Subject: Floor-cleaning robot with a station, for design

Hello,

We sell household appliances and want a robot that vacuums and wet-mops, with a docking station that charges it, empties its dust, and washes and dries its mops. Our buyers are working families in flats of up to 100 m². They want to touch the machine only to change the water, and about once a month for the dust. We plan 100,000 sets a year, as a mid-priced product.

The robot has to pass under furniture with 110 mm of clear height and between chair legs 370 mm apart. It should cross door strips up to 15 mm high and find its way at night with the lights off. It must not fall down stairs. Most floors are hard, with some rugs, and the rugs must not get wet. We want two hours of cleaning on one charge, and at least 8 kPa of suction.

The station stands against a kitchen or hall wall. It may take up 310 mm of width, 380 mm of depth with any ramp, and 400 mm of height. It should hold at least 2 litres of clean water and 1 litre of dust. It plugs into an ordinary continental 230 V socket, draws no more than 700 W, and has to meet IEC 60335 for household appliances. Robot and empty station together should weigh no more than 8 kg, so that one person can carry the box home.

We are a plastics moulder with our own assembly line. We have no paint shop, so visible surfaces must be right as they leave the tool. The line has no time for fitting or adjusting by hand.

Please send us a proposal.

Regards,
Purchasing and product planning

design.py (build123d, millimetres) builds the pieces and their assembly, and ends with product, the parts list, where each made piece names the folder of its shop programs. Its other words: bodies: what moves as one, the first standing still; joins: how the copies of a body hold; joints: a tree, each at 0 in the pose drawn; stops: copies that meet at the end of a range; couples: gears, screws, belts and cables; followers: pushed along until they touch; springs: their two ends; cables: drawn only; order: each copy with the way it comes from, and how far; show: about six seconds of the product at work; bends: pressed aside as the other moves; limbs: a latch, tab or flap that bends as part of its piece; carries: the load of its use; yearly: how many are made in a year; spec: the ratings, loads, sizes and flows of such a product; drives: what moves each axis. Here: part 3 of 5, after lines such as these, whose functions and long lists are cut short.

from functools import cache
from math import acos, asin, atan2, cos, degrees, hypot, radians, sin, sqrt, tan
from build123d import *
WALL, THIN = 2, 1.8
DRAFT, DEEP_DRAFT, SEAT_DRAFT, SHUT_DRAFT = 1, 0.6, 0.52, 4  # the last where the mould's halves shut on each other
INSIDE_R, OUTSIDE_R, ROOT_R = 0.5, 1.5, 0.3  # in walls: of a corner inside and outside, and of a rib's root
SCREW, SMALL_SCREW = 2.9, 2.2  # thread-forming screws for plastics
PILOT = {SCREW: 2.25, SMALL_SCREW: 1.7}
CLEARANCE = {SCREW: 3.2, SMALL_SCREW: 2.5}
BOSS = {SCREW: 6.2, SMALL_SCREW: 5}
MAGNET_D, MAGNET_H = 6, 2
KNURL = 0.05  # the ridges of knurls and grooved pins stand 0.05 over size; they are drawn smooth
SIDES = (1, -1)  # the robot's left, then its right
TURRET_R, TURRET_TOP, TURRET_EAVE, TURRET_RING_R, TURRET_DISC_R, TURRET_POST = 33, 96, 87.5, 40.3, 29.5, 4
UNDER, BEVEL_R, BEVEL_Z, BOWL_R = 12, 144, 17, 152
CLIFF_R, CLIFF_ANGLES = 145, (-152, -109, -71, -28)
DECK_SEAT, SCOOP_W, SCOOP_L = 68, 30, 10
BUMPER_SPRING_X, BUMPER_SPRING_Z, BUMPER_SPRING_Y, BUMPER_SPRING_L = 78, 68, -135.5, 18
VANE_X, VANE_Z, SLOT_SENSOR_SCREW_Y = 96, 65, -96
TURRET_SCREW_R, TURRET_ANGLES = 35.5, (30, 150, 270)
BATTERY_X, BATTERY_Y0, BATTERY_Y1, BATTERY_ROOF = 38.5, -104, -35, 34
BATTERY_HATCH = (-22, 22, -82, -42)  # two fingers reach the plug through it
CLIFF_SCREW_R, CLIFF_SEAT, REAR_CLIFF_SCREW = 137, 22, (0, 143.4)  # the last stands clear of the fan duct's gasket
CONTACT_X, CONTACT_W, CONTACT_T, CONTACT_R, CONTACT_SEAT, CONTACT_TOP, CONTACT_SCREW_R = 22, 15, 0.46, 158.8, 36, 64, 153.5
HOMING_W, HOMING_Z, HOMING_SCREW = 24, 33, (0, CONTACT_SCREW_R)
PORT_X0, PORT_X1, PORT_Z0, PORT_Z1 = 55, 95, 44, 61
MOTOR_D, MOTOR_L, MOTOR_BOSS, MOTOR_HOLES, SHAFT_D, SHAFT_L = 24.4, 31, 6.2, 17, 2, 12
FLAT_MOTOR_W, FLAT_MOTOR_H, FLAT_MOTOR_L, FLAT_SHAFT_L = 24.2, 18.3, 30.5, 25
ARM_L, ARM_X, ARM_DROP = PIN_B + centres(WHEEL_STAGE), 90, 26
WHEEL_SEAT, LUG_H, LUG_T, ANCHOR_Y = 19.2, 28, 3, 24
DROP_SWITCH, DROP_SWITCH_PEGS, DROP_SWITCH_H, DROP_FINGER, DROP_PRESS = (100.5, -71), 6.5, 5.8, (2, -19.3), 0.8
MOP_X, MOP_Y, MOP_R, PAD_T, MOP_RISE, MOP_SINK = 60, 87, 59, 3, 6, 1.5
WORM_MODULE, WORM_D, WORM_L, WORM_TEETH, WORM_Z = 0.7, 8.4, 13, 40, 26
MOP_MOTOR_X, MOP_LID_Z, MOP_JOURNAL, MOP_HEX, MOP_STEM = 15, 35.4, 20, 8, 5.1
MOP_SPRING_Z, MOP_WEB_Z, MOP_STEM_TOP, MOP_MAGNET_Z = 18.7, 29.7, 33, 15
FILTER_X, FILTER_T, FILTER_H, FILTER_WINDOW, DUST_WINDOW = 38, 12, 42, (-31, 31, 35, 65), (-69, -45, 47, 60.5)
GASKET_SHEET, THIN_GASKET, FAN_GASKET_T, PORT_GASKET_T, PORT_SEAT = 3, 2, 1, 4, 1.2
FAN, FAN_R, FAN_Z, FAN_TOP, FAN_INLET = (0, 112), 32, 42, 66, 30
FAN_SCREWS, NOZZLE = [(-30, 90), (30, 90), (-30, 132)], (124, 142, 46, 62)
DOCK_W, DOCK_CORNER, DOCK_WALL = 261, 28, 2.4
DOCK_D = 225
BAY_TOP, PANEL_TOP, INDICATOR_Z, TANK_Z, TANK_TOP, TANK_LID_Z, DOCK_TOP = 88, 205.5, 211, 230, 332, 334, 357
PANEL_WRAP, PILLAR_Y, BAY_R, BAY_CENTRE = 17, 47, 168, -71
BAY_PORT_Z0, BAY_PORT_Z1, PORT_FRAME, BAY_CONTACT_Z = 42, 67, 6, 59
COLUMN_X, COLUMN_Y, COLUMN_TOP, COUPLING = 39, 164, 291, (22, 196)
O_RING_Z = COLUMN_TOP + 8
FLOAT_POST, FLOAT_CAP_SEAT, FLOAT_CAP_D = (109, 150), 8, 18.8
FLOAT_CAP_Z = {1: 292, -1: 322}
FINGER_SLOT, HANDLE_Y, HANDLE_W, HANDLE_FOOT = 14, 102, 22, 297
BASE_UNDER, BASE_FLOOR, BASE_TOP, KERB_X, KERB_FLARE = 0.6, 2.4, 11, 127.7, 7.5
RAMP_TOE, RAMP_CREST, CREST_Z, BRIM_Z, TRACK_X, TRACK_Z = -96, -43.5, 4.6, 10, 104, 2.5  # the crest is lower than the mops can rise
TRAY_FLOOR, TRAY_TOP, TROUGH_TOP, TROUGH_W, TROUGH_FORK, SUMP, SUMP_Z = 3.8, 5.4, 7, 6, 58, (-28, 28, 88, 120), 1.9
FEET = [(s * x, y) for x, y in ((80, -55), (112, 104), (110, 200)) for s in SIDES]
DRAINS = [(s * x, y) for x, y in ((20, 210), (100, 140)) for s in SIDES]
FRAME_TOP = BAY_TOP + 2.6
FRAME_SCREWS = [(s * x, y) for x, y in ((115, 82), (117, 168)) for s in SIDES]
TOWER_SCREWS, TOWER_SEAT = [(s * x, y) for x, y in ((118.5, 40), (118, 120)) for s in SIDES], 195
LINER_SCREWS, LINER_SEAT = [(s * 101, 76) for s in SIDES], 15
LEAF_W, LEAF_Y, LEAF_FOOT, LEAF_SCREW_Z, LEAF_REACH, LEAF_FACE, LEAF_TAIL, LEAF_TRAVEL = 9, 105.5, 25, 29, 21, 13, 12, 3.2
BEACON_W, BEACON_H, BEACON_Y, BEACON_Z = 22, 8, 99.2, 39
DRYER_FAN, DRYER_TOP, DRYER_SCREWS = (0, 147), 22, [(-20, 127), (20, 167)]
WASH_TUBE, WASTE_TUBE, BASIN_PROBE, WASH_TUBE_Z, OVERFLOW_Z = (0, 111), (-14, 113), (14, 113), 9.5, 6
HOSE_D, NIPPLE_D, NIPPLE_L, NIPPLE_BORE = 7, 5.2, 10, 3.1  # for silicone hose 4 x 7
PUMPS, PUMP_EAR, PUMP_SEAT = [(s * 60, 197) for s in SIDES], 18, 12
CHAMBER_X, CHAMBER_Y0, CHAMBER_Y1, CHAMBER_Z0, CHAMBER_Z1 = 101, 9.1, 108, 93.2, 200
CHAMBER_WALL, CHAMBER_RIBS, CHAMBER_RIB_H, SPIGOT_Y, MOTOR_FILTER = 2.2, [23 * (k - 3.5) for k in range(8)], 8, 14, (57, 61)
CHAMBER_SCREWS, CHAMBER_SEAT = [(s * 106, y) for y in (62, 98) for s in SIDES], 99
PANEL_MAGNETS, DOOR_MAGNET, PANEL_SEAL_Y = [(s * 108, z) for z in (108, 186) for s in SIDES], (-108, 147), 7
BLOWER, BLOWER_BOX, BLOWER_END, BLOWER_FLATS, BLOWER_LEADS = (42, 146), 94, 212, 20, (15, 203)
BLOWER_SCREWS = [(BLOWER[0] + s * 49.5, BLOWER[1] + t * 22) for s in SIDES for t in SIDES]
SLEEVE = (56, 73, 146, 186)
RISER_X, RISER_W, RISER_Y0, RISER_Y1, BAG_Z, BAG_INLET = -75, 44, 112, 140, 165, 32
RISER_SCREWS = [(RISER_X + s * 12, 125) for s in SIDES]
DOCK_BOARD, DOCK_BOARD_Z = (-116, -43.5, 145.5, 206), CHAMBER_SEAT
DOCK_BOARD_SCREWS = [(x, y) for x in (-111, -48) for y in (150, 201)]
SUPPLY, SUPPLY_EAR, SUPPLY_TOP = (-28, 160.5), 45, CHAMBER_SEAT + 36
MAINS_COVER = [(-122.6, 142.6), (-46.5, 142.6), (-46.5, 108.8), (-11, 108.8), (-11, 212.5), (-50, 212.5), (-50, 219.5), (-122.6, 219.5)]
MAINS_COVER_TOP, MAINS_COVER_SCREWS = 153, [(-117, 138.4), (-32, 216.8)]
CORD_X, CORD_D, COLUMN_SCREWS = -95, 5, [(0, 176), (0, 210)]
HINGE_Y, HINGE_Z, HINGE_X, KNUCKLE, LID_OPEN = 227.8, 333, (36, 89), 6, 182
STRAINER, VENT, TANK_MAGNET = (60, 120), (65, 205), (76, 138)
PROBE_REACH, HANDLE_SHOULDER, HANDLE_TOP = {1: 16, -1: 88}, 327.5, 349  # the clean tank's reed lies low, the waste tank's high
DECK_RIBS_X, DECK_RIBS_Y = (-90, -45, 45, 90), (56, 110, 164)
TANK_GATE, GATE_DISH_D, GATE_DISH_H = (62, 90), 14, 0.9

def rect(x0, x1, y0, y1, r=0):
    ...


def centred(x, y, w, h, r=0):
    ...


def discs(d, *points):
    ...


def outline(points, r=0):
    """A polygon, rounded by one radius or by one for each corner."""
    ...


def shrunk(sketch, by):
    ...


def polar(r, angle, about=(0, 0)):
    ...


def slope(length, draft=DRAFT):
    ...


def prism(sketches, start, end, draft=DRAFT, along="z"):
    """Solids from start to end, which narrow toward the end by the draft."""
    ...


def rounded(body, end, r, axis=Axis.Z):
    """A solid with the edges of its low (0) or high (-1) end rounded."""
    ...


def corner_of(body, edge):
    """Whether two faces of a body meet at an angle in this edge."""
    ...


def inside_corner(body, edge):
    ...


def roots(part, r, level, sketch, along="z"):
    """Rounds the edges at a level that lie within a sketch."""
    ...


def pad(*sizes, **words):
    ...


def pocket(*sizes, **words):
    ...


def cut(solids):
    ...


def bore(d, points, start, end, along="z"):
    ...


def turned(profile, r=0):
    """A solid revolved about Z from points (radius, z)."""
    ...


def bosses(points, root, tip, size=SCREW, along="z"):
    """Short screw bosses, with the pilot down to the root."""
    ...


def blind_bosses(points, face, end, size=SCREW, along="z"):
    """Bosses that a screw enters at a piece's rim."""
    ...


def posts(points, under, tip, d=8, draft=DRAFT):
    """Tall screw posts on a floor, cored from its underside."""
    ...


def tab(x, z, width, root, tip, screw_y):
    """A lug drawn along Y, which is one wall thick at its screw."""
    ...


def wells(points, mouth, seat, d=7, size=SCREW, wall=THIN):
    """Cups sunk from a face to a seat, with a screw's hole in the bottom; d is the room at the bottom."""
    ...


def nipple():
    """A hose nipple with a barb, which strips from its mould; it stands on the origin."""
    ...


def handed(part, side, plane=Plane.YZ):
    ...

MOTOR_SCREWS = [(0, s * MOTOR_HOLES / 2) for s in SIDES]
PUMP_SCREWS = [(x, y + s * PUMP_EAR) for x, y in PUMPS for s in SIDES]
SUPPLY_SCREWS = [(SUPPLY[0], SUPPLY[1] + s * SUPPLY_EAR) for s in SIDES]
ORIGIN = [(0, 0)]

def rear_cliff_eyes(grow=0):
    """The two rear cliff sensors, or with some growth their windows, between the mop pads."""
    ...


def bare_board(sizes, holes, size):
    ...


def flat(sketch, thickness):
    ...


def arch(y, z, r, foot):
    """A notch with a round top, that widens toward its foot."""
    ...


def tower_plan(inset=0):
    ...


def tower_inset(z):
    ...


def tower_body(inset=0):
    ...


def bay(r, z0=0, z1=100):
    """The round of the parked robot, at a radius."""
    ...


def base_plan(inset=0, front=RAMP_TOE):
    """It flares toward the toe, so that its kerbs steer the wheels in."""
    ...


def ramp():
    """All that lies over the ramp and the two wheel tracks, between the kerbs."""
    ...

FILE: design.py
@cache
def make_dock_base():
    under, hollow, feet, r = BASE_UNDER, CREST_Z - 2.1, 2, INSIDE_R * THIN
    with BuildPart() as part:
        pad(base_plan(-0.1), under, BASE_TOP)
        pocket(outline([(RAMP_TOE - 1, 4), (RAMP_CREST, BASE_TOP), (RAMP_TOE - 1, BASE_TOP)]), -140, 140, 0, "x")
        cut(ramp())
        # The basin, and the room behind a dam that runs under the bay's wall and round the sump; what leaks behind it runs out through the drains
        room = base_plan(DOCK_W / 2 - KERB_X) & rect(-140, 140, RAMP_CREST + 0.2, DOCK_D)
        basin = discs(2 * BAY_R, (0, BAY_CENTRE)) + rect(*SUMP, 4)
        dam = discs(2 * (BAY_R + WALL), (0, BAY_CENTRE)) + shrunk(rect(*SUMP, 4), -THIN)
        plans = [plan.face() for plan in (room & basin & rect(-140, 140, RAMP_CREST + 1, DOCK_D), room - dam)]
        cut([rounded(p, 0, r) for p in prism([f.fillet_2d(1.5, [v for v in f.vertices() if v.Y < SUMP[3] - 10]) for f in plans], BASE_TOP + 1, BASE_FLOOR)])
        pocket(room & rect(-140, 140, RAMP_CREST, RAMP_CREST + 4.8), BASE_TOP + 1, BASE_FLOOR)  # seat of the lip
        cut(prism(outline([(BAY_CENTRE - 5, under), (RAMP_CREST - 2, under), (RAMP_CREST - 2.1, hollow), (RAMP_CREST - 3.5, hollow)], (0, 0, r, 0)), 2 - TRACK_X, TRACK_X - 2, 0, "x")[0] - bore(16, FEET[:2], 0, 5))
        pad(discs(16, *FEET[2:]), BASE_FLOOR, feet + THIN, 0)
        cut(bore(12.4, FEET, under, feet))
        pocket(shrunk(rect(*SUMP, 4), r + 0.3), BASE_FLOOR, SUMP_Z, 0)
        cut(bore(5, DRAINS, under, BASE_FLOOR))
        posts(FRAME_SCREWS, under, BAY_TOP, 9.5)
        posts(DRYER_SCREWS, under, DRYER_TOP - THIN, 7)
        bosses(LINER_SCREWS, BASE_FLOOR, LINER_SEAT)
        bosses(PUMP_SCREWS, BASE_FLOOR, PUMP_SEAT)
    return part.part


@cache
def make_basin_lip():
    """A soft blade behind the crest: it is the basin's front wall, and folds under the mops. Its section lies in x, y, and its length along Z."""
    with BuildPart() as part:
        pad(outline([(0, BASE_FLOOR), (4, BASE_FLOOR), (4, BASE_FLOOR + 1), (0.8, BASE_FLOOR + 1), (0.6, BRIM_Z), (0, BRIM_Z)]), 0, 2 * KERB_X, 0)
    return part.part


def trough(width):
    """From under the wash tube, and forked to the middle of each pad."""
    run, rise = MOP_X, BAY_CENTRE + MOP_Y - TROUGH_FORK
    arms = [Pos(0, TROUGH_FORK) * Rot(0, 0, degrees(atan2(rise, s * run))) * rect(0, hypot(run, rise) - 16 + width / 2, -width / 2, width / 2) for s in SIDES]
    return rect(-width / 2, width / 2, TROUGH_FORK - width / 2, WASH_TUBE[1] + width / 2) + arms


@cache
def make_wash_tray():
    """A pan that lifts out with the dirt. Clean water wells out of a trough against each turning pad, and drains through two combs into the sump."""
    mops, rim, front, rear = [(s * MOP_X, BAY_CENTRE + MOP_Y) for s in SIDES], 1.4, RAMP_CREST + 4.5, SUMP[2] + 4
    walls = trough(TROUGH_W + 2 * rim)

    def pan(inset):
        rounds = discs(2 * MOP_R + 3 - 2 * inset, *mops) + rect(-MOP_X, MOP_X, front, mops[0][1]) + rect(SUMP[0] + 1 + inset, SUMP[1] - 1 - inset, 0, rear - inset, 2 - inset)
        return rounds & rect(-KERB_X, KERB_X, front + inset, rear + 1)

    with BuildPart() as part:
        pad(pan(0), BASE_FLOOR, TRAY_TOP, 0)
        pocket(pan(rim), TRAY_TOP, TRAY_FLOOR, 0)
        pocket([centred(s * (7.5 + 2.7 * k), rear, 1.3, 4) for k in range(7) for s in SIDES], TRAY_TOP, TRAY_FLOOR, 0)
        pad(walls, BASE_FLOOR, TRAY_TOP, 0)
        pad(walls & rect(-9, 9, TROUGH_FORK - 12, SUMP[3]), TRAY_TOP, TROUGH_TOP, 0)
        pocket(trough(TROUGH_W), TROUGH_TOP, TRAY_FLOOR)
        # Scraper ribs and studs under each pad
        pad([Pos(x, y) * Rot(0, 0, 90 + s * a) * rect(12, MOP_R - 8, -0.7, 0.7) for s, (x, y) in zip(SIDES, mops) for a in (-65, 175)], TRAY_FLOOR, TRAY_TOP, 0)
        pad(discs(3, *[polar(r, 90 + s * (a + (r - 34) / 2), at) for s, at in zip(SIDES, mops) for a in (-5, 115, 235) for r in (16, 25, 34, 43, 52)]), TRAY_FLOOR, TRAY_TOP, 10)
    return part.part


def bay_port(side, grow=0):
    return rect(side * (PORT_X0 - grow), side * (PORT_X1 + grow), BAY_PORT_Z0 - grow, BAY_PORT_Z1 + grow, 2 + grow if grow > -1 else 1)


def liner_holes():
    return bore(CLEARANCE[SCREW], LINER_SCREWS, LINER_SEAT - 0.5, LINER_SEAT + WALL + 0.5)

@cache
def make_bay_liner():
    half, back, leaves = DOCK_W / 2 - DOCK_WALL - 0.2, BAY_R + 2.2, [(s * CONTACT_X, LEAF_SCREW_Z) for s in SIDES]
    face = outline([(-half, BASE_TOP), (half, BASE_TOP), (half - tower_inset(BAY_TOP), BAY_TOP), (tower_inset(BAY_TOP) - half, BAY_TOP)])
    with BuildPart() as part:
        pad(face, PILLAR_Y, 110, 0, "y")
        add(bay(back) + prism(rect(-140, 140, PILLAR_Y, PILLAR_Y + 2.2), 0, 100, 0)[0], mode=Mode.INTERSECT)
        # Screw tabs, and the seats of the contacts and the beacon
        for x, y in LINER_SCREWS:
            tab(x, LINER_SEAT, 10, 58, y + 5, y)
        pad(discs(6, *leaves), 94, LEAF_Y, along="y")
        pad(centred(0, BEACON_Z, BEACON_W + 3.4, BEACON_H + 3.4, 1.7), 96, BEACON_Y + 3, along="y")
        pocket(centred(0, BEACON_Z, BEACON_W + 0.3, BEACON_H + 0.3), BEACON_Y + 3, BEACON_Y, 0, "y")
        pocket(centred(0, BEACON_Z, BEACON_W - 3, BEACON_H - 3, 1), 90, BEACON_Y, 0, "y")
        cut(bay(BAY_R))
        # Frames of the two ports, and the plate round the contacts
        add([(p & bay(BAY_R + 1)) - bay(BAY_R - 4.5) for p in prism([bay_port(s, PORT_FRAME + 0.6) for s in SIDES], 95, 50, DRAFT, "y")])
        cut(prism(rect(-34, 34, 44, 72.5, 4), 90, 100, 0, "y")[0] & bay(BAY_R + 0.5))
        pocket([bay_port(s, 2.05) for s in SIDES], 56, 94, SEAT_DRAFT, "y")
        pocket([centred(s * CONTACT_X, BAY_CONTACT_Z, LEAF_W + 3, LEAF_FACE + 4, 2) for s in SIDES], 90, 100, 0, "y")
        # Outlets of the drying air, and a hand hole over the sump
        pocket([rect(s * x, s * (x + 22), BASE_TOP + 3, 19.5, 2) for s in SIDES for x in (32, 58)] + [rect(SUMP[0] + 3, SUMP[1] - 3, 5, 19.5, 3)], 60, 100, 0, "y")
        cut(liner_holes() + bore(PILOT[SMALL_SCREW], leaves, LEAF_Y, LEAF_Y - 7, "y"))
    return part.part


@cache
def make_contact_leaf():
    """A leaf behind the bay's wall, with a flat nose that stands out through it. The parked robot presses it back by about 1.5; a rib of the frame stops it well before it yields."""
    t, low, high, nose = CONTACT_T, BAY_CONTACT_Z - LEAF_FACE / 2, BAY_CONTACT_Z + LEAF_FACE / 2, LEAF_Y - LEAF_REACH
    points = [(LEAF_Y, LEAF_FOOT), (LEAF_Y + t, LEAF_FOOT), (LEAF_Y + t, low + t), (nose + t, low + t), (nose + t, high - t), (nose + LEAF_TAIL, high - t), (nose + LEAF_TAIL, high), (nose, high), (nose, low), (LEAF_Y, low)]
    with BuildPart() as part:
        pad(outline(points, (0, 0, 3 * t, 2 * t, 2 * t, 0, 0, 3 * t, 3 * t, 2 * t)), -LEAF_W / 2, LEAF_W / 2, 0, "x")
        cut(bore(CLEARANCE[SMALL_SCREW], [(0, LEAF_SCREW_Z)], LEAF_Y, LEAF_Y + t, "y"))
    return part.part


def dryer_body(inset=0):
    return prism(outline([(inset - 88, 60), (88 - inset, 60), (88 - inset, 112 - inset), (28 - inset, 175 - inset), (inset - 28, 175 - inset), (inset - 88, 112 - inset)], (0, 0, 8, 8, 8, 8)), BASE_FLOOR, DRYER_TOP - inset)[0]


@cache
def make_dryer_duct():
    with BuildPart() as part:
        add(dryer_body())
        cut(dryer_body(THIN))
        cut(bay(BAY_R + 2.4))
        with Locations((0, BAY_CENTRE, BASE_FLOOR)):
            cut(turned([(0, 0), (BAY_R + 3.4, 0), (BAY_R + 2.2, 1.2), (0, 1.2)]))  # clears the round at the dam's foot
        # The wash tube ends over the tray's trough, the waste tube on the sump's floor
        for place, end in ((WASH_TUBE, WASH_TUBE_Z), (WASTE_TUBE, SUMP_Z + 1.2)):
            pad(discs(7, place), DRYER_TOP - THIN, end)
            add(nipple().moved(Pos(*place, DRYER_TOP)))
            pocket(discs(NIPPLE_BORE + 2 * slope(DRYER_TOP + NIPPLE_L - end, DEEP_DRAFT), place), end, DRYER_TOP + NIPPLE_L, DEEP_DRAFT)
        cut(bore(6.1, [BASIN_PROBE], DRYER_TOP, DRYER_TOP - THIN) + bore(46, [DRYER_FAN], DRYER_TOP, DRYER_TOP - THIN) + bore(CLEARANCE[SCREW], DRYER_SCREWS, DRYER_TOP, DRYER_TOP - THIN))
    return part.part


def return_inlet():
    return prism(rect(SLEEVE[0] - 0.2, SLEEVE[1] + 0.2, SLEEVE[2] - 0.2, SLEEVE[3] + 0.2, 2), BAY_PORT_Z1 + 3, BAY_PORT_Z1 - 3, 0)


@cache
def make_return_duct():
    with BuildPart() as part:
        pad(bay_port(1, 2), 56, SLEEVE[3] + 5, SEAT_DRAFT, "y")
        pocket(bay_port(1, 0.4), 56, SLEEVE[3] + 3.2, SEAT_DRAFT, "y")
        cut([bay(BAY_R - 4)] + return_inlet())
    return part.part


SEAL_LIP_R, SEAL_FACE_R, SEAL_END_R = BAY_R - 7.4, BAY_R - 4.8, BAY_R + 4


@cache
def make_port_seal():
    """A sleeve in the dust port, with a thin web that carries a bead against the robot."""
    with BuildPart() as part:
        pad(bay_port(-1, 0.1), 95, 55, SEAT_DRAFT, "y")
        add(bay(SEAL_END_R), mode=Mode.INTERSECT)
        cut(bay(SEAL_FACE_R))
        cut(prism(bay_port(-1, -1.2), 95, 55, SEAT_DRAFT, "y")[0] - bay(SEAL_FACE_R + 0.8))
        add((prism(bay_port(-1, -3.6), 95, 55, SEAT_DRAFT, "y")[0] & bay(SEAL_FACE_R + 0.4)) - bay(SEAL_LIP_R))
        pocket(bay_port(-1, -4.8), 95, 55, SEAT_DRAFT, "y")
    return part.part


def riser_plan(inset=0):
    return rect(RISER_X - RISER_W / 2 - 1 + inset, RISER_X + RISER_W / 2 + 1 - inset, BAY_PORT_Z0 - 4.5 + inset, BAG_Z + 22 - inset, 6 - inset)


@cache
def make_dust_riser():
    bag = [(RISER_X, BAG_Z)]
    with BuildPart() as part:
        pad(riser_plan(), RISER_Y1, RISER_Y0, DEEP_DRAFT, "y")
        pad(bay_port(-1, 1.9), RISER_Y0, 58, DEEP_DRAFT, "y")
        pad(discs(BAG_INLET, *bag), RISER_Y0, CHAMBER_Y1 - 18, DEEP_DRAFT, "y")
        pocket(riser_plan(THIN), RISER_Y1, RISER_Y0 + THIN, DEEP_DRAFT, "y")
        pocket(bay_port(-1, 0.3), RISER_Y0 + THIN, 57, DEEP_DRAFT, "y")
        pocket(discs(BAG_INLET - 3.4, *bag), RISER_Y0 + THIN, CHAMBER_Y1 - 19, DEEP_DRAFT, "y")
        cut(bay(BAY_R - 4))
        pad(discs(6.4, *RISER_SCREWS), RISER_Y0, CHAMBER_Y1, along="y")
        pad(discs(6.4, *RISER_SCREWS), RISER_Y0 + THIN, RISER_Y0 + 6, along="y")
        cut(bore(PILOT[SCREW], RISER_SCREWS, CHAMBER_Y1, RISER_Y0 + 4.6, "y"))
    return part.part


@cache
def make_riser_cover():
    with BuildPart() as part:
        pad(riser_plan(), RISER_Y1, RISER_Y1 + THIN, 0, "y")
        pad(riser_plan(THIN + 0.1), RISER_Y1, RISER_Y1 - 2, 0, "y")
        pocket(riser_plan(THIN + 1.3), RISER_Y1 - 2, RISER_Y1, 0, "y")
    return part.part


HOSE_X, HOSE_Y, WIRE_HOLE = 6, 216.4, (-104.5, 134)


def rail_swell(y):
    """How much the draft thickens each face of the bag chamber's rails."""
    return slope(CHAMBER_SCREWS[-1][1] - y, SEAT_DRAFT)


@cache
def make_dock_frame():
    inset = DOCK_WALL + tower_inset(FRAME_TOP + 6) + 0.3
    with BuildPart() as part:
        pad(tower_plan(inset), BAY_TOP, FRAME_TOP + 6)
        pocket(outline([(-DOCK_W / 2 + inset + 2, -5), (DOCK_W / 2 - inset - 2, -5), (DOCK_W / 2 - inset - 2, DOCK_D + 5), (-DOCK_W / 2 + inset + 2, DOCK_D + 5)]), FRAME_TOP + 6, FRAME_TOP)
        posts(TOWER_SCREWS, BAY_TOP, TOWER_SEAT, 11)
        bosses(DOCK_BOARD_SCREWS + SUPPLY_SCREWS, FRAME_TOP, CHAMBER_SEAT)
        for x, y in CHAMBER_SCREWS:
            bosses([(x, y)], FRAME_TOP, CHAMBER_SEAT - rail_swell(y))
        blind_bosses(MAINS_COVER_SCREWS, FRAME_TOP, FRAME_TOP - 10)
        # Stops of the contact leaves
        stop = LEAF_Y - LEAF_REACH + LEAF_TAIL + LEAF_TRAVEL
        pad([rect(s * CONTACT_X - 1, s * CONTACT_X + 1, stop, stop + 10) for s in SIDES], BAY_TOP, BAY_CONTACT_Z + 2, SEAT_DRAFT)
        # Sleeve that leads the motor's air down to the return duct
        pad(rect(*SLEEVE, 2), FRAME_TOP, BLOWER[1] - BLOWER_BOX / 2 + 3)
        pad(rect(*SLEEVE, 2), BAY_TOP, BAY_PORT_Z1 - 1.5, DEEP_DRAFT)
        pocket(shrunk(rect(*SLEEVE, 2), 1.4), BAY_TOP, BLOWER[1], DEEP_DRAFT)
        pocket(shrunk(rect(*SLEEVE, 2), 1.4), BAY_TOP, BAY_PORT_Z1 - 2, DEEP_DRAFT)
        notches = rect(RISER_X - RISER_W / 2 - 1.5, RISER_X + RISER_W / 2 + 1.5, RISER_Y0 - 1, DOCK_D + 5, 2) + discs(14, WIRE_HOLE) + rect(-10.5, BLOWER_LEADS[0] + 7, BLOWER_LEADS[1] - 6, DOCK_D + 5, 3)
        pocket([notches, discs(CLEARANCE[SCREW], *FRAME_SCREWS)], BAY_TOP, FRAME_TOP, 0)
    return part.part


def mains_cover_body(inset=0):
    plan = outline(MAINS_COVER, (4, 1, 4, 4, 4, 1, 4, 20))
    return rounded(prism(shrunk(plan, inset) if inset else plan, FRAME_TOP, MAINS_COVER_TOP - inset, DEEP_DRAFT)[0], -1, OUTSIDE_R * THIN - inset)


@cache
def make_mains_cover():
    """A closed hood over the board and the power supply. Mains leads come up into it from below."""
    with BuildPart() as part:
        add(mains_cover_body())
        pad([centred(x, y + way * 0.8, 7, 8.6, 1) for (x, y), way in zip(MAINS_COVER_SCREWS, SIDES)], FRAME_TOP, FRAME_TOP + WALL, 0)
        cut(mains_cover_body(THIN))
        pocket(arch(WIRE_HOLE[0], DOCK_BOARD_Z + 17, 5, FRAME_TOP - 1), MAINS_COVER[0][1] - 1, MAINS_COVER[0][1] + 3, 0, "y")
        cut(bore(CLEARANCE[SCREW], MAINS_COVER_SCREWS, FRAME_TOP, FRAME_TOP + WALL))
    return part.part


def chamber_plan(inset=0):
    return rect(inset - CHAMBER_X, CHAMBER_X - inset, CHAMBER_Z0 + inset, CHAMBER_Z1 - inset, 6 - inset)


def chamber_holes():
    return bore(CLEARANCE[SCREW], CHAMBER_SCREWS, CHAMBER_SEAT - 1, CHAMBER_SEAT + WALL + 1)


@cache
def make_bag_chamber():
    back, floor, root = CHAMBER_Y1 - CHAMBER_WALL, CHAMBER_Z0 + CHAMBER_WALL, ROOT_R * CHAMBER_WALL
    with BuildPart() as part:
        pad(chamber_plan(), CHAMBER_Y0, CHAMBER_Y1, DEEP_DRAFT, "y")
        fillet(part.edges().group_by(Axis.Y)[-1], OUTSIDE_R * CHAMBER_WALL)
        # Ribs over the roof and on the floor carry the vacuum, from the back wall to the panel's spigot
        pad([rect(x - 1.45, x + 1.45, CHAMBER_Z1 - 4, CHAMBER_Z1 + CHAMBER_RIB_H) for x in CHAMBER_RIBS], CHAMBER_Y0, CHAMBER_Y1 - 4, SEAT_DRAFT, "y")
        # Side rails that stand on the frame
        for s in SIDES:
            tab(s * (CHAMBER_X + 4), CHAMBER_SEAT, 12, CHAMBER_Y0, CHAMBER_Y1 - 5, CHAMBER_SCREWS[-1][1])
        fillet([e for e in part.edges() if 80 < e.length < 100 and inside_corner(part.part, e)], root)
        pad(chamber_plan(-2.4), CHAMBER_Y0, CHAMBER_Y0 + 2.4, 0, "y")
        pad([centred(x * 0.98, z, 14, 10, 4) for x, z in PANEL_MAGNETS], CHAMBER_Y0, CHAMBER_Y0 + 3.4, along="y")
        cut(rounded(prism(chamber_plan(CHAMBER_WALL), CHAMBER_Y0, back, DEEP_DRAFT, "y")[0], -1, INSIDE_R * CHAMBER_WALL, Axis.Y))
        pad([rect(x - 1.4, x + 1.4, floor - 0.9, floor + CHAMBER_RIB_H + 1) for x in CHAMBER_RIBS], back, SPIGOT_Y + 1, SEAT_DRAFT, "y")
        fillet([e for e in part.edges() if 80 < e.length < 100 and e.center().Z < floor + 2 and inside_corner(part.part, e)], root)
        # A frame holds the motor's filter, and ribs keep it off the grille
        pad(centred(*BLOWER, MOTOR_FILTER[0] + 3.2, MOTOR_FILTER[1] + 3.2, 4.6), back, back - 7, along="y")
        pocket(centred(*BLOWER, *MOTOR_FILTER, 3), back - 7, back, along="y")
        roots(part, root, back, centred(*BLOWER, MOTOR_FILTER[0] + 5, MOTOR_FILTER[1] + 5), "y")
        pad([centred(BLOWER[0] + 10 * k, BLOWER[1], 1.6, 56) for k in (-1.5, -0.5, 0.5, 1.5)], back, back - 4, along="y")
        pocket([centred(BLOWER[0] + 10 * k, BLOWER[1], 7, 36 if abs(k) < 1 else 28, 2) for k in (-1, 0, 1)], back, CHAMBER_Y1, 0, "y")
        cut(bore(BAG_INLET + 0.2, [(RISER_X, BAG_Z)], back, CHAMBER_Y1, "y") + bore(CLEARANCE[SCREW], BLOWER_SCREWS + RISER_SCREWS, back, CHAMBER_Y1, "y"))
        cut(chamber_holes() + bore(MAGNET_D + 0.1, PANEL_MAGNETS, CHAMBER_Y0, CHAMBER_Y0 + MAGNET_H, "y"))
    return part.part


def door_gasket_outline():
    return chamber_plan(-2.2) - chamber_plan(CHAMBER_WALL)


def make_door_gasket():
    return flat(door_gasket_outline(), 3)


def make_motor_filter():
    return flat(centred(0, 0, MOTOR_FILTER[0] + 0.6, MOTOR_FILTER[1] + 0.6, 3), GASKET_SHEET)


def blower_outlet():
    """The air's way out, and the hole of the leads' grommet."""
    low = BLOWER[1] - BLOWER_BOX / 2
    return prism(rect(SLEEVE[0] - 0.2, SLEEVE[1] + 0.2, SLEEVE[2] - 0.2, SLEEVE[3] + 0.2, 2), low - 1, low + 4.5, 0) + bore(7, [BLOWER_LEADS], low - 1, low + 4.5)


def motor_room():
    room = prism(centred(*BLOWER, BLOWER_BOX - 2 * CHAMBER_WALL, BLOWER_BOX - 2 * CHAMBER_WALL, 11.8), CHAMBER_Y1, BLOWER_END - CHAMBER_WALL, DEEP_DRAFT, "y")[0]
    return [rounded(room, -1, INSIDE_R * CHAMBER_WALL, Axis.Y)]


@cache
def make_motor_housing():
    with BuildPart() as part:
        pad(centred(*BLOWER, BLOWER_BOX, BLOWER_BOX, 14), CHAMBER_Y1, BLOWER_END, DEEP_DRAFT, "y")
        fillet(part.edges().group_by(Axis.Y)[-1], OUTSIDE_R * CHAMBER_WALL)
        pad(discs(BOSS[SCREW] + 0.3, *BLOWER_SCREWS), CHAMBER_Y1, CHAMBER_Y1 + 10, along="y")
        cut(motor_room())
        pad(centred(*BLOWER, 38, 38, 6), BLOWER_END - 2.2, BLOWER_END - 14, along="y")
        pocket(centred(*BLOWER, 34, 34, 4), BLOWER_END - 14, BLOWER_END - 2.2, along="y")
        roots(part, ROOT_R * CHAMBER_WALL, BLOWER_END - CHAMBER_WALL, centred(*BLOWER, 40, 40), "y")
        cut(blower_outlet() + bore(PILOT[SCREW], BLOWER_SCREWS, CHAMBER_Y1, CHAMBER_Y1 + 8.7, "y"))
    return part.part


@cache
def make_motor_front_mount():
    with BuildPart() as part:
        add(turned([(22, 0), (30, 0), (30, 2), (45, 2), (45.1, 12), (41.7, 12), (41.6, 5), (22, 5)]))
    return part.part


def blower_boss(grip=0):
    return discs(26 - 2 * grip) & centred(0, 0, 30, BLOWER_FLATS - 2 * grip)


@cache
def make_motor_rear_mount():
    """Square outside, and tight on the two flats of the motor's boss, so that it takes the torque. The housing squeezes its floor by 1."""
    with BuildPart() as part:
        pad(centred(0, 0, 34.4, 34.4, 4), 11.8, 0)
        fillet(part.edges().group_by(Axis.Z)[0], 1)
        pocket(blower_boss(0.2), 11.8, 5.8)
    return part.part


def make_dock_board():
    return bare_board(DOCK_BOARD, DOCK_BOARD_SCREWS, SCREW)


def rear_slots():
    """The cord's notch and the air slots."""
    return prism([arch(CORD_X, BASE_TOP + 5, 5, 0)] + [arch(x, 30, 1.5, 0) for x in range(-24, 25, 8)], DOCK_D - 5, DOCK_D + 1, 0, "y")


def front_opening():
    """Of the panel, and under it of the bay."""
    return prism([panel_outline(0.45), outline([(-5, 0), (PILLAR_Y + 0.5, 0), (PILLAR_Y - 0.5, BAY_TOP), (-5, BAY_TOP)])], -140, 140, 0, "x")


def indicator_hole():
    return bore(3.05, [(0, INDICATOR_Z)], -1, 7, "y")


def panel_outline(gap=0):
    """The front panel, seen from the side."""
    return outline([(-5, BAY_TOP - 20 * gap), (PANEL_WRAP + 1.5 + gap, BAY_TOP - 20 * gap), (PANEL_WRAP + gap, PANEL_TOP + gap), (-5, PANEL_TOP + gap)], (0, 0 if gap else 3, 6 + gap, 0))


@cache
def make_tower_shell():
    with BuildPart() as part:
        add(tower_body())
        cut(tower_body(DOCK_WALL))
        cut(front_opening())
        cut(indicator_hole())
        # Ribs under the tanks
        ribs = [centred(x, DOCK_D / 2, 1.5, DOCK_D - 7) for x in DECK_RIBS_X] + [centred(0, y, DOCK_W - 7, 1.5) for y in DECK_RIBS_Y]
        pad(ribs, TANK_Z - 1, TANK_Z - 14, DEEP_DRAFT)
        # Cord notch, air slots, screw wells and holes under the tanks
        cut(rear_slots())
        wells(TOWER_SCREWS, TANK_Z, TOWER_SEAT, wall=2)
        hoses = [(s * COUPLING[0], COUPLING[1]) for s in SIDES]
        pad(discs(17.4, *hoses), TANK_Z, TANK_Z + 3)  # collars keep spilt water out
        pocket(discs(14.2, *hoses), TANK_Z + 3, TANK_Z - DOCK_WALL)
        blind_bosses(COLUMN_SCREWS, TANK_Z, TANK_Z - 10)
        # A dish under each tank clears the vestige of its gate
        gates = [(s * TANK_GATE[0], TANK_GATE[1]) for s in SIDES]
        pad(discs(GATE_DISH_D + 2 * DOCK_WALL, *gates), TANK_Z - DOCK_WALL, TANK_Z - DOCK_WALL - GATE_DISH_H, 60)
        pocket(discs(GATE_DISH_D, *gates), TANK_Z, TANK_Z - GATE_DISH_H, 45)
        # A closed sheath guards the clean tank's level probe, and its taper leads the tank on; the waste tank's long probe is sealed into an open one
        under, reach = TANK_Z - DOCK_WALL, PROBE_REACH[1]
        for s, tip in ((1, [(2.6, TANK_Z + reach + 2.6), (0, TANK_Z + reach + 2.6)]), (-1, [(0, TANK_Z + reach)])):
            with Locations((s * FLOAT_POST[0], FLOAT_POST[1])):
                add(turned([(0, TANK_Z), (5.2, TANK_Z), (5.2 - slope(reach, DEEP_DRAFT), TANK_Z + reach), *tip]))
                cut(turned([(0, under), (3.05 + slope(reach + DOCK_WALL, DEEP_DRAFT), under), (3.05, TANK_Z + reach + 0.2), (0, TANK_Z + reach + 0.2)]))
    return part.part


@cache
def make_front_panel():
    with BuildPart() as part:
        add(tower_body())
        # Finger tab at the lower right corner
        pad(rect(119, 128.5, BAY_TOP + 0.5, BAY_TOP + 11, 1), 19, 9, along="y")
        pocket(rect(121, 126.4, BAY_TOP + 2.3, BAY_TOP + 9.2), 19, 10.8, along="y")
        cut(tower_body(DOCK_WALL))
        add(prism(panel_outline(), -140, 140, 0, "x"), mode=Mode.INTERSECT)
        # Sealing rib, a ribbed spigot that props the chamber's mouth, and magnet cups
        inside = [prism(chamber_plan(inset), 2, end, DEEP_DRAFT, "y")[0] - prism(chamber_plan(inset + 1.4), end, 2, DEEP_DRAFT, "y")[0] for inset, end in ((-0.7, PANEL_SEAL_Y), (CHAMBER_WALL + 0.2, SPIGOT_Y))]
        inside += prism([rect(x - 0.7, x + 0.7, CHAMBER_Z0 + 3, CHAMBER_Z1 - 3) for x in CHAMBER_RIBS], 2, SPIGOT_Y, DEEP_DRAFT, "y")
        inside += prism(discs(MAGNET_D + 2.8, *PANEL_MAGNETS, DOOR_MAGNET), 2, CHAMBER_Y0, along="y")
        add([p & tower_body(1.2) for p in inside])
        cut(bore(MAGNET_D + 0.1, PANEL_MAGNETS + [DOOR_MAGNET], CHAMBER_Y0, CHAMBER_Y0 - MAGNET_H, "y"))
    return part.part


def column_plan(grow=0):
    return outline([(-COLUMN_X - grow, COLUMN_Y - grow), (COLUMN_X + grow, COLUMN_Y - grow), (COLUMN_X + grow, DOCK_D - 3 + grow), (-COLUMN_X - grow, DOCK_D - 3 + grow)], (24 + grow, 24 + grow, 4 + grow, 4 + grow))


@cache
def make_coupling_column():
    nozzles = [(s * COUPLING[0], COUPLING[1]) for s in SIDES]
    with BuildPart() as part:
        pad(column_plan(), TANK_Z, COLUMN_TOP)
        pocket(column_plan(-WALL), TANK_Z, COLUMN_TOP - WALL)
        # Nozzles with the groove of an 8 x 1.5 O-ring
        low, high, tip = O_RING_Z - 1.05, O_RING_Z + 1.05, COLUMN_TOP + 14
        with Locations(*nozzles):
            add(turned([(0, COLUMN_TOP), (5.05, COLUMN_TOP), (5.05, low), (4.05, low), (4.05, high), (5.05, high), (5.05, tip - 2), (4.2, tip), (0, tip)]))
        # Hose nipples and screw wells: the hoses are drawn up through the deck and clipped on before the column is screwed down
        add([nipple().moved(Pos(*place, COLUMN_TOP - WALL) * Rot(180, 0, 0)) for place in nozzles])
        pocket(discs(NIPPLE_BORE + 2 * slope(tip - COLUMN_TOP + WALL + NIPPLE_L, DEEP_DRAFT), *nozzles), tip, COLUMN_TOP - WALL - NIPPLE_L, DEEP_DRAFT)
        wells(COLUMN_SCREWS, COLUMN_TOP, TANK_Z, 6.2)
    return part.part


TANK_WALL, TANK_STEP, GASKET_Z, GASKET_T = 2.6, COLUMN_TOP + 1.2, TANK_TOP - 3, 3
TANK_CORNER = 2.6  # the least radius inside
TANK_NIPPLE_TOP = {1: COLUMN_TOP + 17 + NIPPLE_L, -1: TANK_TOP}  # the waste tank's open inlet stands as high as its rim
FLOAT_POST_D, HANDLE = 15.4, (DOCK_W / 4 - 0.2, HANDLE_Y)


def tank_plan(inset=0, least=1.2):
    x0, x1, y0, y1, big, small = 0.4 + inset, DOCK_W / 2 - 0.8 - inset, 0.8 + inset, DOCK_D - 0.8 - inset, DOCK_CORNER - 0.8 - inset, max(4 - inset, least)
    return outline([(x0, y0), (x1, y0), (x1, y1), (x0, y1)], (small, big, big, small))


def tank_body(wall=0):
    recess = outline([(-30, COLUMN_Y - 1.5 - wall), (COLUMN_X + 1.5 + wall, COLUMN_Y - 1.5 - wall), (COLUMN_X + 1.5 + wall, 250), (-30, 250)], (0, 25 + wall, 0, 0))
    r = INSIDE_R * TANK_WALL
    body = prism(tank_plan(wall, TANK_CORNER), TANK_TOP, TANK_Z + wall, DEEP_DRAFT)[0] - rounded(prism(recess, TANK_Z, TANK_STEP + wall)[0], -1, r + wall)
    return body.fillet(r, [e for e in body.edges() if corner_of(body, e) and e.center().Z < TANK_TOP - 1]) if wall else body


def hinge_pin_holes(d):
    """One from each side of the tank."""
    return [bore(d, [(HINGE_Y, HINGE_Z)], x - KNUCKLE - 1, x + KNUCKLE + 1, "x") for x in HINGE_X]


@cache
def tank(side):
    floor, post_top, nipple_top = TANK_Z + TANK_WALL, FLOAT_CAP_Z[side] + FLOAT_CAP_SEAT, TANK_NIPPLE_TOP[side]
    with BuildPart() as part:
        add(tank_body())
        # Hinge lugs; the open lid lies on their backs
        lug = outline([(DOCK_D - 2, TANK_TOP - 24), (HINGE_Y + 3.3, TANK_TOP - 15), (HINGE_Y + 3.5, TANK_TOP), (HINGE_Y + 3.3, HINGE_Z + 3.3), (HINGE_Y - 2.8, HINGE_Z + 3.3), (HINGE_Y - 2.9, TANK_TOP),
                       (DOCK_D - 2, TANK_TOP)], (0, 0, 0, 3.2, 2.7, 0, 0))
        for x, s in zip(HINGE_X, (-1, 1)):
            pad(lug, x + s * 0.15, x + s * KNUCKLE, 0, "x")
        cut(tank_body(TANK_WALL))
        # Socket and nipple over the column's nozzle
        pad(discs(14.6, COUPLING), TANK_STEP + 1, COLUMN_TOP + 17)
        if side > 0:
            add(nipple().moved(Pos(*COUPLING, COLUMN_TOP + 17)))
        else:
            pad(discs(HOSE_D, COUPLING), COLUMN_TOP + 17, nipple_top, DEEP_DRAFT)
        pocket(discs(10.62, COUPLING), TANK_STEP, COLUMN_TOP + 15, SEAT_DRAFT)
        pocket(discs(12.2, COUPLING), TANK_STEP, TANK_STEP + 2.4, 20)
        pocket(discs(NIPPLE_BORE + (0.25 if side > 0 else 0.55), COUPLING), COLUMN_TOP + 15, nipple_top, DEEP_DRAFT)
        # Hollow post of the float, and the seat of the foot valve, which keeps the tank from siphoning
        pad(discs(FLOAT_POST_D, FLOAT_POST), floor, post_top, DEEP_DRAFT)
        pocket(discs(FLOAT_POST_D - 3.8, FLOAT_POST), TANK_Z, post_top - TANK_WALL, DEEP_DRAFT)
        pocket(discs(FLOAT_POST_D, FLOAT_POST), TANK_Z, TANK_Z + 2, 45)
        pad(discs(19, STRAINER), floor, floor + 3)
        pocket(discs(16.5, STRAINER), floor + 3, floor)
        # A magnet in the floor tells the dock that the tank is there
        pad(discs(MAGNET_D + 3.4, TANK_MAGNET), floor, floor + 1.4)
        cut(bore(MAGNET_D + 0.1, [TANK_MAGNET], TANK_Z, TANK_Z + MAGNET_H))
        cut([p for hole in hinge_pin_holes(1.96) for p in hole])
    return handed(part.part, side)


def tank_lid_body(wall=0):
    plan = prism(tank_plan(wall), TANK_LID_Z, DOCK_TOP - wall)[0]
    return plan.fillet(1 if wall else 2.5, plan.edges().group_by(Axis.Z)[-1])


@cache
def tank_lid():
    with BuildPart() as part:
        add(tank_lid_body())
        # Knuckles
        knuckle = outline([(HINGE_Y - 2.9, HINGE_Z - 2.9), (HINGE_Y + 2.9, HINGE_Z - 2.9), (HINGE_Y + 2.9, TANK_LID_Z), (DOCK_D - 2, TANK_LID_Z + 18), (DOCK_D - 2, TANK_LID_Z), (HINGE_Y - 2.9, TANK_LID_Z)], (2.8, 2.8, 0, 0, 0, 0))
        for x, s in zip(HINGE_X, (1, -1)):
            pad(knuckle, x + s * 0.15, x + s * KNUCKLE, 0, "x")
        cut(tank_lid_body(TANK_WALL))
        # Rim that rests on the tank, with a finger slot at its inner corner
        pad(tank_plan(1.2) - tank_plan(TANK_WALL) - rect(0, FINGER_SLOT, 0, FINGER_SLOT), TANK_LID_Z, TANK_TOP, 0)
        # The rib that carries the gasket into the tank's mouth, the cup of the catch's magnet, and a vent
        pad(tank_plan(6), DOCK_TOP - 1, GASKET_Z - 0.5, DEEP_DRAFT)
        pocket(tank_plan(7.5), GASKET_Z - 0.5, DOCK_TOP - TANK_WALL, DEEP_DRAFT)
        pad(discs(MAGNET_D + 2.8, HANDLE), DOCK_TOP - TANK_WALL, HANDLE_TOP + 0.1)
        cut(bore(MAGNET_D + 0.1, [HANDLE], HANDLE_TOP, HANDLE_TOP + 0.1 + MAGNET_H) + prism(discs(MAGNET_D - 0.8, HANDLE), HANDLE_TOP, DOCK_TOP - TANK_WALL))
        cut([p for hole in hinge_pin_holes(2.2) for p in hole] + bore(2, [VENT], DOCK_TOP, DOCK_TOP - TANK_WALL))
    return part.part


def make_clean_water_tank():
    return tank(1)


def make_waste_water_tank():
    return tank(-1)


def make_clean_tank_lid():
    return tank_lid()


def make_waste_tank_lid():
    return handed(tank_lid(), -1)


def handle_side(wall=0):
    """The handle from the front: two feet that lie on the tank's walls, and a bow that stands up in the lid."""
    def foot(z):
        return HANDLE[0] - 0.4 - TANK_WALL - slope(TANK_TOP - z, DEEP_DRAFT)

    half = [(foot(HANDLE_FOOT - 1) - 0.6 * wall, HANDLE_FOOT - 1), (foot(HANDLE_SHOULDER) - 0.9 * wall, HANDLE_SHOULDER - wall), (54 - wall / 2, HANDLE_SHOULDER - wall), (40 - wall / 2, HANDLE_TOP - wall)]
    radii = (0, 0, 2 + wall, 9 - wall)
    return prism(outline(half + [(-x, z) for x, z in half[::-1]], radii + radii[::-1]), -HANDLE_W, HANDLE_W, 0, "y")[0]


@cache
def make_tank_handle():
    """Its round feet show through the tank's wall."""
    w, low = HANDLE_W / 2, HANDLE_W / 2 - slope(HANDLE_SHOULDER - HANDLE_FOOT)
    high = w - slope(HANDLE_TOP + 1 - HANDLE_SHOULDER)
    end = outline([(-low, HANDLE_FOOT), (low, HANDLE_FOOT), (w, HANDLE_SHOULDER), (high, HANDLE_TOP + 1), (-high, HANDLE_TOP + 1), (-w, HANDLE_SHOULDER)], (low - 0.5, low - 0.5, 0, 0, 0, 0))
    with BuildPart() as part:
        add(handle_side())
        cut(handle_side(3))
        add(prism(end, -HANDLE[0], HANDLE[0], 0, "x"), mode=Mode.INTERSECT)
        pad(discs(MAGNET_D + 3.4), HANDLE_TOP - 3, HANDLE_TOP - 3.8)
        cut(bore(MAGNET_D + 0.1, ORIGIN, HANDLE_TOP, HANDLE_TOP - MAGNET_H))
    return part.part


def tank_gasket_outline():
    return tank_plan(TANK_WALL - 1.1, TANK_CORNER + 1.1) - tank_plan(6.5)


def make_tank_gasket():
    return flat(tank_gasket_outline(), GASKET_T)


def float_cap_seat(side):
    post = FLOAT_POST_D - 2 * slope(FLOAT_CAP_Z[side] - TANK_Z - TANK_WALL, DEEP_DRAFT)
    pocket(discs(post + 0.1), 0, FLOAT_CAP_SEAT, DEEP_DRAFT)


@cache
def make_float_cap():
    top = TANK_TOP - 1 - FLOAT_CAP_Z[1]
    with BuildPart() as part:
        pad(discs(FLOAT_CAP_D), 0, top, DEEP_DRAFT)
        float_cap_seat(1)
        pocket(discs(FLOAT_CAP_D - 4.2), top, FLOAT_CAP_SEAT + 1.6, DEEP_DRAFT)
    return part.part


@cache
def make_waste_float_cap():
    with BuildPart() as part:
        pad(discs(FLOAT_CAP_D), 0, FLOAT_CAP_SEAT + WALL, DEEP_DRAFT)
        float_cap_seat(-1)
    return part.part


# Springs, as tubes of their fitted length: wire, outside diameter, active coils, free length, fitted length

WHEEL_SPRING = (0.7, 7.5, 34, 38.5, ARM_L + ANCHOR_Y - 5.5)
BUMPER_SPRING = (0.45, 6, 9, 22, BUMPER_SPRING_L)
MOP_SPRING = (0.6, 10, 3.5, 19, MOP_WEB_Z - MOP_SPRING_Z)


def tube(outside, inside, length):
    with BuildPart() as part:
        with BuildSketch():
            Circle(outside / 2)
            if inside:
                Circle(inside / 2, mode=Mode.SUBTRACT)
        extrude(amount=length)
    return part.part


def coil(wire, outside, coils, free, fitted):
    return tube(outside, outside - 2 * wire, fitted)


def make_wheel_spring():
    return coil(*WHEEL_SPRING)


def make_bumper_spring():
    return coil(*BUMPER_SPRING)


def make_mop_spring():
    return coil(*MOP_SPRING)


# Bought parts


def pan_screw(d, length, head, height, point):
    with BuildPart() as part:
        add(turned([(0, -length), (d / 2 - min(point, 0.4 * d), -length), (d / 2, point - length), (d / 2, 0), (head / 2, 0), (head / 2, 0.45 * height), (0.33 * head, height), (0, height)]))
        pocket([centred(0, 0, 0.5 * head, 0.12 * head), centred(0, 0, 0.12 * head, 0.5 * head)], height, 0.35 * height, 0)
    return part.part


def tapping_screw(d, length):
    return pan_screw(d, length, 1.9 * d, round(0.83 * d, 2), 0.8 * d)


def dowel(d, length):
    with BuildPart() as part:
        add(tube(d, 0, length))
        chamfer(part.edges().filter_by(GeomType.CIRCLE), d / 10)
    return part.part


def grooved_pin(d, length, ridges=None):
    """Its ridges lie at the end toward +Z, over half of it or the length given; its middle is the origin."""
    return solid([dowel(d, length).moved(Pos(0, 0, -length / 2)), *bore(d + KNURL, ORIGIN, length / 2 - ridges if ridges else 0.5, length / 2 - d / 5)])


def solid(adds, cuts=()):
    """The outside of a bought unit."""
    with BuildPart() as part:
        add(adds)
        if cuts:
            cut(cuts)
    return part.part


def block(sketch, start, end, along="z"):
    return prism(sketch, start, end, 0, along)


def can_motor(encoder=False):
    """Case and rotor; the face lies on z = 0."""
    board = block(discs(21), -MOTOR_L, -MOTOR_L - 2) if encoder else []
    case = solid(block(discs(MOTOR_D), 0, -MOTOR_L) + block(discs(MOTOR_BOSS), 0, 1.6) + board, bore(SHAFT_D + 0.1, ORIGIN, 2, -40) + bore(2.5, MOTOR_SCREWS, 0, -4))
    disc = block(discs(11), -MOTOR_L - 2.5, -MOTOR_L - 4.5) if encoder else []
    return case, solid(bore(SHAFT_D, ORIGIN, SHAFT_L, -MOTOR_L - 3 * encoder) + bore(SHAFT_D + KNURL, ORIGIN, 2.2, SHAFT_L - 0.5) + disc)

def flat_motor():
    can, knurl = discs(FLAT_MOTOR_W) & centred(0, 0, 30, FLAT_MOTOR_H), bore(SHAFT_D + 0.07, ORIGIN, MOP_MOTOR_X - WORM_L / 2, MOP_MOTOR_X + WORM_L / 4)
    case = solid(block(can, -0.15, -FLAT_MOTOR_L) + block(discs(MOTOR_BOSS), -0.15, 1.6), bore(SHAFT_D + 0.1, ORIGIN, 2, 3 - FLAT_MOTOR_L))
    return case, solid(bore(SHAFT_D - 0.01, ORIGIN, FLAT_SHAFT_L, 3.2 - FLAT_MOTOR_L) + knurl)


def suction_fan():
    """Volute with its brushless motor, and impeller."""
    x, y = FAN
    ears = [discs(8, at) + outline([(at[0], at[1] - 4), (at[0], at[1] + 4), (x, y)]) for at in FAN_SCREWS]
    volute = block(discs(2 * FAN_R, FAN), FAN_Z, FAN_TOP) + block(discs(30, FAN), FAN_TOP, FAN_TOP + 5) + block(rect(*NOZZLE, 2), x, 46, "x") + block(ears, FAN_Z, FAN_Z + WALL)
    air = block(discs(2 * FAN_R - 3, FAN), FAN_Z + 1.5, FAN_TOP - 1.5) + bore(FAN_INLET, [FAN], FAN_Z, FAN_Z + 2) + block(shrunk(rect(*NOZZLE, 2), 1.4), x + 1.5, 47, "x")
    blades = [Pos(x, y) * Rot(0, 0, 40 * k) * outline([(11, 0), (24, 11), (23.4, 11.8), (10.6, 1)]) for k in range(9)]
    impeller = solid(block(discs(54, FAN), FAN_TOP - 4, FAN_TOP - 2.5) + block(blades, FAN_Z + 4, FAN_TOP - 4) + bore(4, [FAN], FAN_TOP - 4, FAN_TOP + 3.8))
    return solid(volute, air + bore(4.1, [FAN], FAN_TOP - 2, FAN_TOP + 4) + bore(CLEARANCE[SCREW], FAN_SCREWS, FAN_Z, FAN_Z + WALL)), impeller


LIDAR_Z, LIDAR_HEAD_Z, LIDAR_LENS_ANGLE = 61, 76.5, -30


def lidar():
    """Base with its motor, and ranging head."""
    ears = [Rot(0, 0, a) * rect(20, TURRET_SCREW_R + 3.5, -3.5, 3.5, 3) for a in TURRET_ANGLES]
    base = solid(block(discs(59.4), LIDAR_Z, LIDAR_HEAD_Z - 0.5) + block(ears, DECK_SEAT - WALL, DECK_SEAT) + block(rect(-11, 11, 10, 48, 10), LIDAR_Z, LIDAR_Z + 10) + bore(20, [(0, 37)], LIDAR_Z - 8, LIDAR_Z),
                 bore(20.2, ORIGIN, LIDAR_Z + 5, LIDAR_HEAD_Z) + bore(CLEARANCE[SMALL_SCREW], [polar(TURRET_SCREW_R, a) for a in TURRET_ANGLES], LIDAR_Z, DECK_SEAT))
    lenses = [p.rotate(Axis.Z, LIDAR_LENS_ANGLE) for p in bore(5.6, [(-5, 83.6)], 23, 30, "x") + bore(4, [(13, 83.6)], 20, 30, "x")]
    return base, solid([turned([(0, LIDAR_Z + 5.2), (10, LIDAR_Z + 5.2), (10, LIDAR_HEAD_Z), (27.5, LIDAR_HEAD_Z), (27.3, TURRET_TOP - 3.4), (0, TURRET_TOP - 3.4)])], lenses)


BATTERY_H = 19.5


def battery():
    """Four 18650 cells side by side in a sleeve."""
    return solid(block(rect(1 - BATTERY_X, BATTERY_X - 1, UNDER, UNDER + BATTERY_H, 9), BATTERY_Y0 + 0.7, BATTERY_Y1 - 0.7, "y"))


def battery_pad_outline():
    return rect(-29, 29, BATTERY_Y0 + 8, BATTERY_HATCH[3] - 5, 3) - shrunk(rect(*BATTERY_HATCH, 5), -1)


def make_battery_pad():
    return flat(battery_pad_outline(), 3)


def cliff_sensor():
    return solid(block(centred(CLIFF_R, 0, 6, 19, 1), 16.5, 27) + block(rect(CLIFF_SCREW_R - 3, CLIFF_R, -3, 3, 2), CLIFF_SEAT, CLIFF_SEAT + WALL), bore(CLEARANCE[SMALL_SCREW], [(CLIFF_SCREW_R, 0)], 20, 30))


def rear_cliff_sensor():
    """Two sensors, with their foot between them, as the fan duct stands before them."""
    foot = block(rect(-6, 6, CLIFF_R - 4, CLIFF_R + 2, 1), CLIFF_SEAT, CLIFF_SEAT + WALL)
    return solid(block(rear_cliff_eyes(), 16.5, 27) + foot, bore(CLEARANCE[SMALL_SCREW], [REAR_CLIFF_SCREW], 20, 30))


def homing_sensor():
    """Two receivers with a wall between them, and an emitter; it looks to the rear."""
    eyes = block([rect(s * 3.5, s * HOMING_W / 2, CONTACT_SCREW_R - 2.5, CONTACT_R, 1) for s in SIDES], HOMING_Z - 3, CONTACT_SEAT + WALL)
    return solid(eyes + block(centred(*HOMING_SCREW, 9, 5), CONTACT_SEAT, CONTACT_SEAT + WALL), bore(CLEARANCE[SMALL_SCREW], [HOMING_SCREW], 30, 40))


def slot_sensor():
    return solid(block(rect(-5.5, 5.5, -10.5, -4), VANE_Z - 4, VANE_Z + 6) + block(rect(-3, 3, -6, 3, 2), DECK_SEAT - THIN, DECK_SEAT),
                 block(rect(-2, 2, -11, -6), VANE_Z - 5, VANE_Z + 3.5) + bore(CLEARANCE[SMALL_SCREW], ORIGIN, 60, 70))


def drop_switch():
    """Body, and the plunger standing free."""
    reach = polar(hypot(*DROP_FINGER), degrees(atan2(*DROP_FINGER[::-1])) - ARM_DROP)[0] - ARM_L + DROP_PRESS - DROP_SWITCH[1]
    body = solid(block(rect(-6.4, 6.4, -2.6, 6), 0, DROP_SWITCH_H), bore(2.1, [(s * DROP_SWITCH_PEGS / 2, 0) for s in SIDES], 0, 6) + block(rect(-0.6, 2.4, 1.4, 7), 1.8, 4))
    return body, solid(block(rect(-0.5, 2.3, 2.5, reach), 1.9, 3.9))


def camera():
    return solid(bore(8, ORIGIN, 0, -14, "y") + block(centred(0, 0, 16, 14, 1), 0, 3, "y"))


def line_laser():
    return solid(bore(6.5, ORIGIN, 6, -9, "y"), bore(3, ORIGIN, -9, -8, "y"))


def hepa_filter():
    """Its frame tapers, as the guides do."""
    pleats = [rect(x, x + 1.6, -FILTER_T - 1, 2 - FILTER_T) for x in range(4 - FILTER_X, FILTER_X - 4, 4)]
    side = outline([(0, 0), (0, FILTER_H), (-FILTER_T - 2 * slope(FILTER_H, DEEP_DRAFT), FILTER_H), (-FILTER_T, 0)])
    return solid(block(side, -FILTER_X, FILTER_X, "x"), block(pleats, 3, FILTER_H - 3))


def dock_motor():
    """Case and impeller, along +Z from the inlet."""
    vents = [p.rotate(Axis.Z, 45 * k) for k in range(8) for p in block(centred(29, 0, 6, 8), 48, 72) + block(centred(34, 0, 8, 14), 12, 40)]
    case = solid([turned([(17, 0), (42, 0), (42, 34), (29, 36), (29, 80), (13, 84), (0, 84), (0, 40), (4.05, 40), (4.05, 14), (40.5, 14), (40.5, 1.5), (17, 1.5)])] + block(blower_boss(), 84, 92), vents)
    blades = [Rot(0, 0, 40 * k) * outline([(15, 0), (33, 17), (32.5, 17.6), (14.6, 0.7)]) for k in range(9)]
    return case, solid(block(discs(76), 11.5, 12.5) + block(blades, 3, 11.5) + bore(8, ORIGIN, 8, 39.8))


def dust_bag():
    x0, x1, z0, z1 = 3.6 - CHAMBER_X, CHAMBER_X - 8, CHAMBER_Z0 + CHAMBER_WALL + CHAMBER_RIB_H + 1, CHAMBER_Z1 - 6
    return solid(block(rect(x0, x1, z0, z1, 14), 22, 98, "y") + block(centred(RISER_X, BAG_Z, 44, 50, 6), 98, 100, "y"),
                 block(rect(x0 + 0.8, x1 - 0.8, z0 + 0.8, z1 - 0.8, 13.2), 22.8, 97.2, "y") + bore(BAG_INLET - 1.2, [(RISER_X, BAG_Z)], 95, 101, "y"))


PUMP_Z, PUMP_HEAD = PUMP_SEAT + 11, 24
PUMP_PORTS = [Pos(PUMP_HEAD, s * 6, PUMP_Z) * Rot(0, 90, 0) for s in SIDES]


def pump():
    """Along X, between two ears, with both nipples toward +X."""
    return solid(bore(24, [(0, PUMP_Z)], -30, 2, "x") + bore(28, [(0, PUMP_Z)], 2, PUMP_HEAD, "x") + [nipple().moved(place) for place in PUMP_PORTS]
                 + block(centred(0, 0, 14, 2 * PUMP_EAR + 8, 3), PUMP_SEAT, PUMP_SEAT + WALL),
                 bore(CLEARANCE[SCREW], [(0, s * PUMP_EAR) for s in SIDES], PUMP_SEAT, PUMP_SEAT + WALL))


def drying_fan():
    """Frame and rotor: 50 x 50 x 10, with holes 40 apart."""
    blades = [Rot(0, 0, 360 * k / 7) * rect(9, 23, -0.6, 0.6) for k in range(7)]
    frame = solid(block(centred(0, 0, 50, 50, 4), 0, 10), bore(47, ORIGIN, 0, 10) + bore(CLEARANCE[SCREW], [(20 * s, 20 * t) for s in SIDES for t in SIDES], 0, 10))
    struts = block([centred(0, 0, 48, 2.4), centred(0, 0, 2.4, 48), discs(20)], 0, 1.2) + bore(6, ORIGIN, 0, 7)
    return solid([frame] + struts), solid(bore(22, ORIGIN, 1.7, 9) + block(blades, 1.7, 9), bore(6.1, ORIGIN, 0, 7.1))


def power_supply():
    return solid(block(centred(0, 0, 28, 2 * SUPPLY_EAR - 9, 2), 0, SUPPLY_TOP - CHAMBER_SEAT) + block(centred(0, 0, 10, 2 * SUPPLY_EAR + 8, 3), 0, WALL), bore(CLEARANCE[SCREW], [(0, s * SUPPLY_EAR) for s in SIDES], 0, WALL))


def level_probe(reach):
    """The reed lies at its tip."""
    return solid(bore(6, ORIGIN, -DOCK_WALL - 1, reach) + bore(10, ORIGIN, -DOCK_WALL - 3, -DOCK_WALL))


def reed_sensor():
    """It lies on z = 0, with its lead toward +Y."""
    return solid(block(centred(0, 0, 6, 16, 1), 0, 4))


def basin_probe():
    """Two stainless pins, which the water bridges."""
    return solid(bore(6, ORIGIN, OVERFLOW_Z + 7, DRYER_TOP) + bore(9, ORIGIN, DRYER_TOP, DRYER_TOP + 3) + bore(1.2, [(s * 1.8, 0) for s in SIDES], OVERFLOW_Z, OVERFLOW_Z + 7))


def beacon():
    """Two emitters with a wall between them, and a receiver."""
    return solid(block(centred(0, 0, BEACON_W, BEACON_H, 0.5), 0, 5, "y"), bore(3, [(x, 0) for x in (-6, 0, 6)], 0, 1, "y"))


def hose_clip():
    """Drawn with the end of the hose that it squeezes on the nipple"""
    return solid(bore(HOSE_D + 2.2, ORIGIN, 0.8, 5.8), bore(NIPPLE_D, ORIGIN, 0, 6))


def lead_grommet():
    return solid(bore(7.2, ORIGIN, -1.2, 3.5) + bore(9.4, ORIGIN, -1.2, 0) + bore(8.4, ORIGIN, 2.3, 3.5), bore(4.6, ORIGIN, -2, 4))


def cord_grip():
    return solid(bore(10, ORIGIN, -2.6, 0.1, "y") + bore(13, ORIGIN, -6, -3, "y") + bore(13, ORIGIN, 0.3, 3, "y") + bore(9.6, ORIGIN, -6, 14, "y"), bore(CORD_D + 0.2, ORIGIN, -7, 15, "y"))
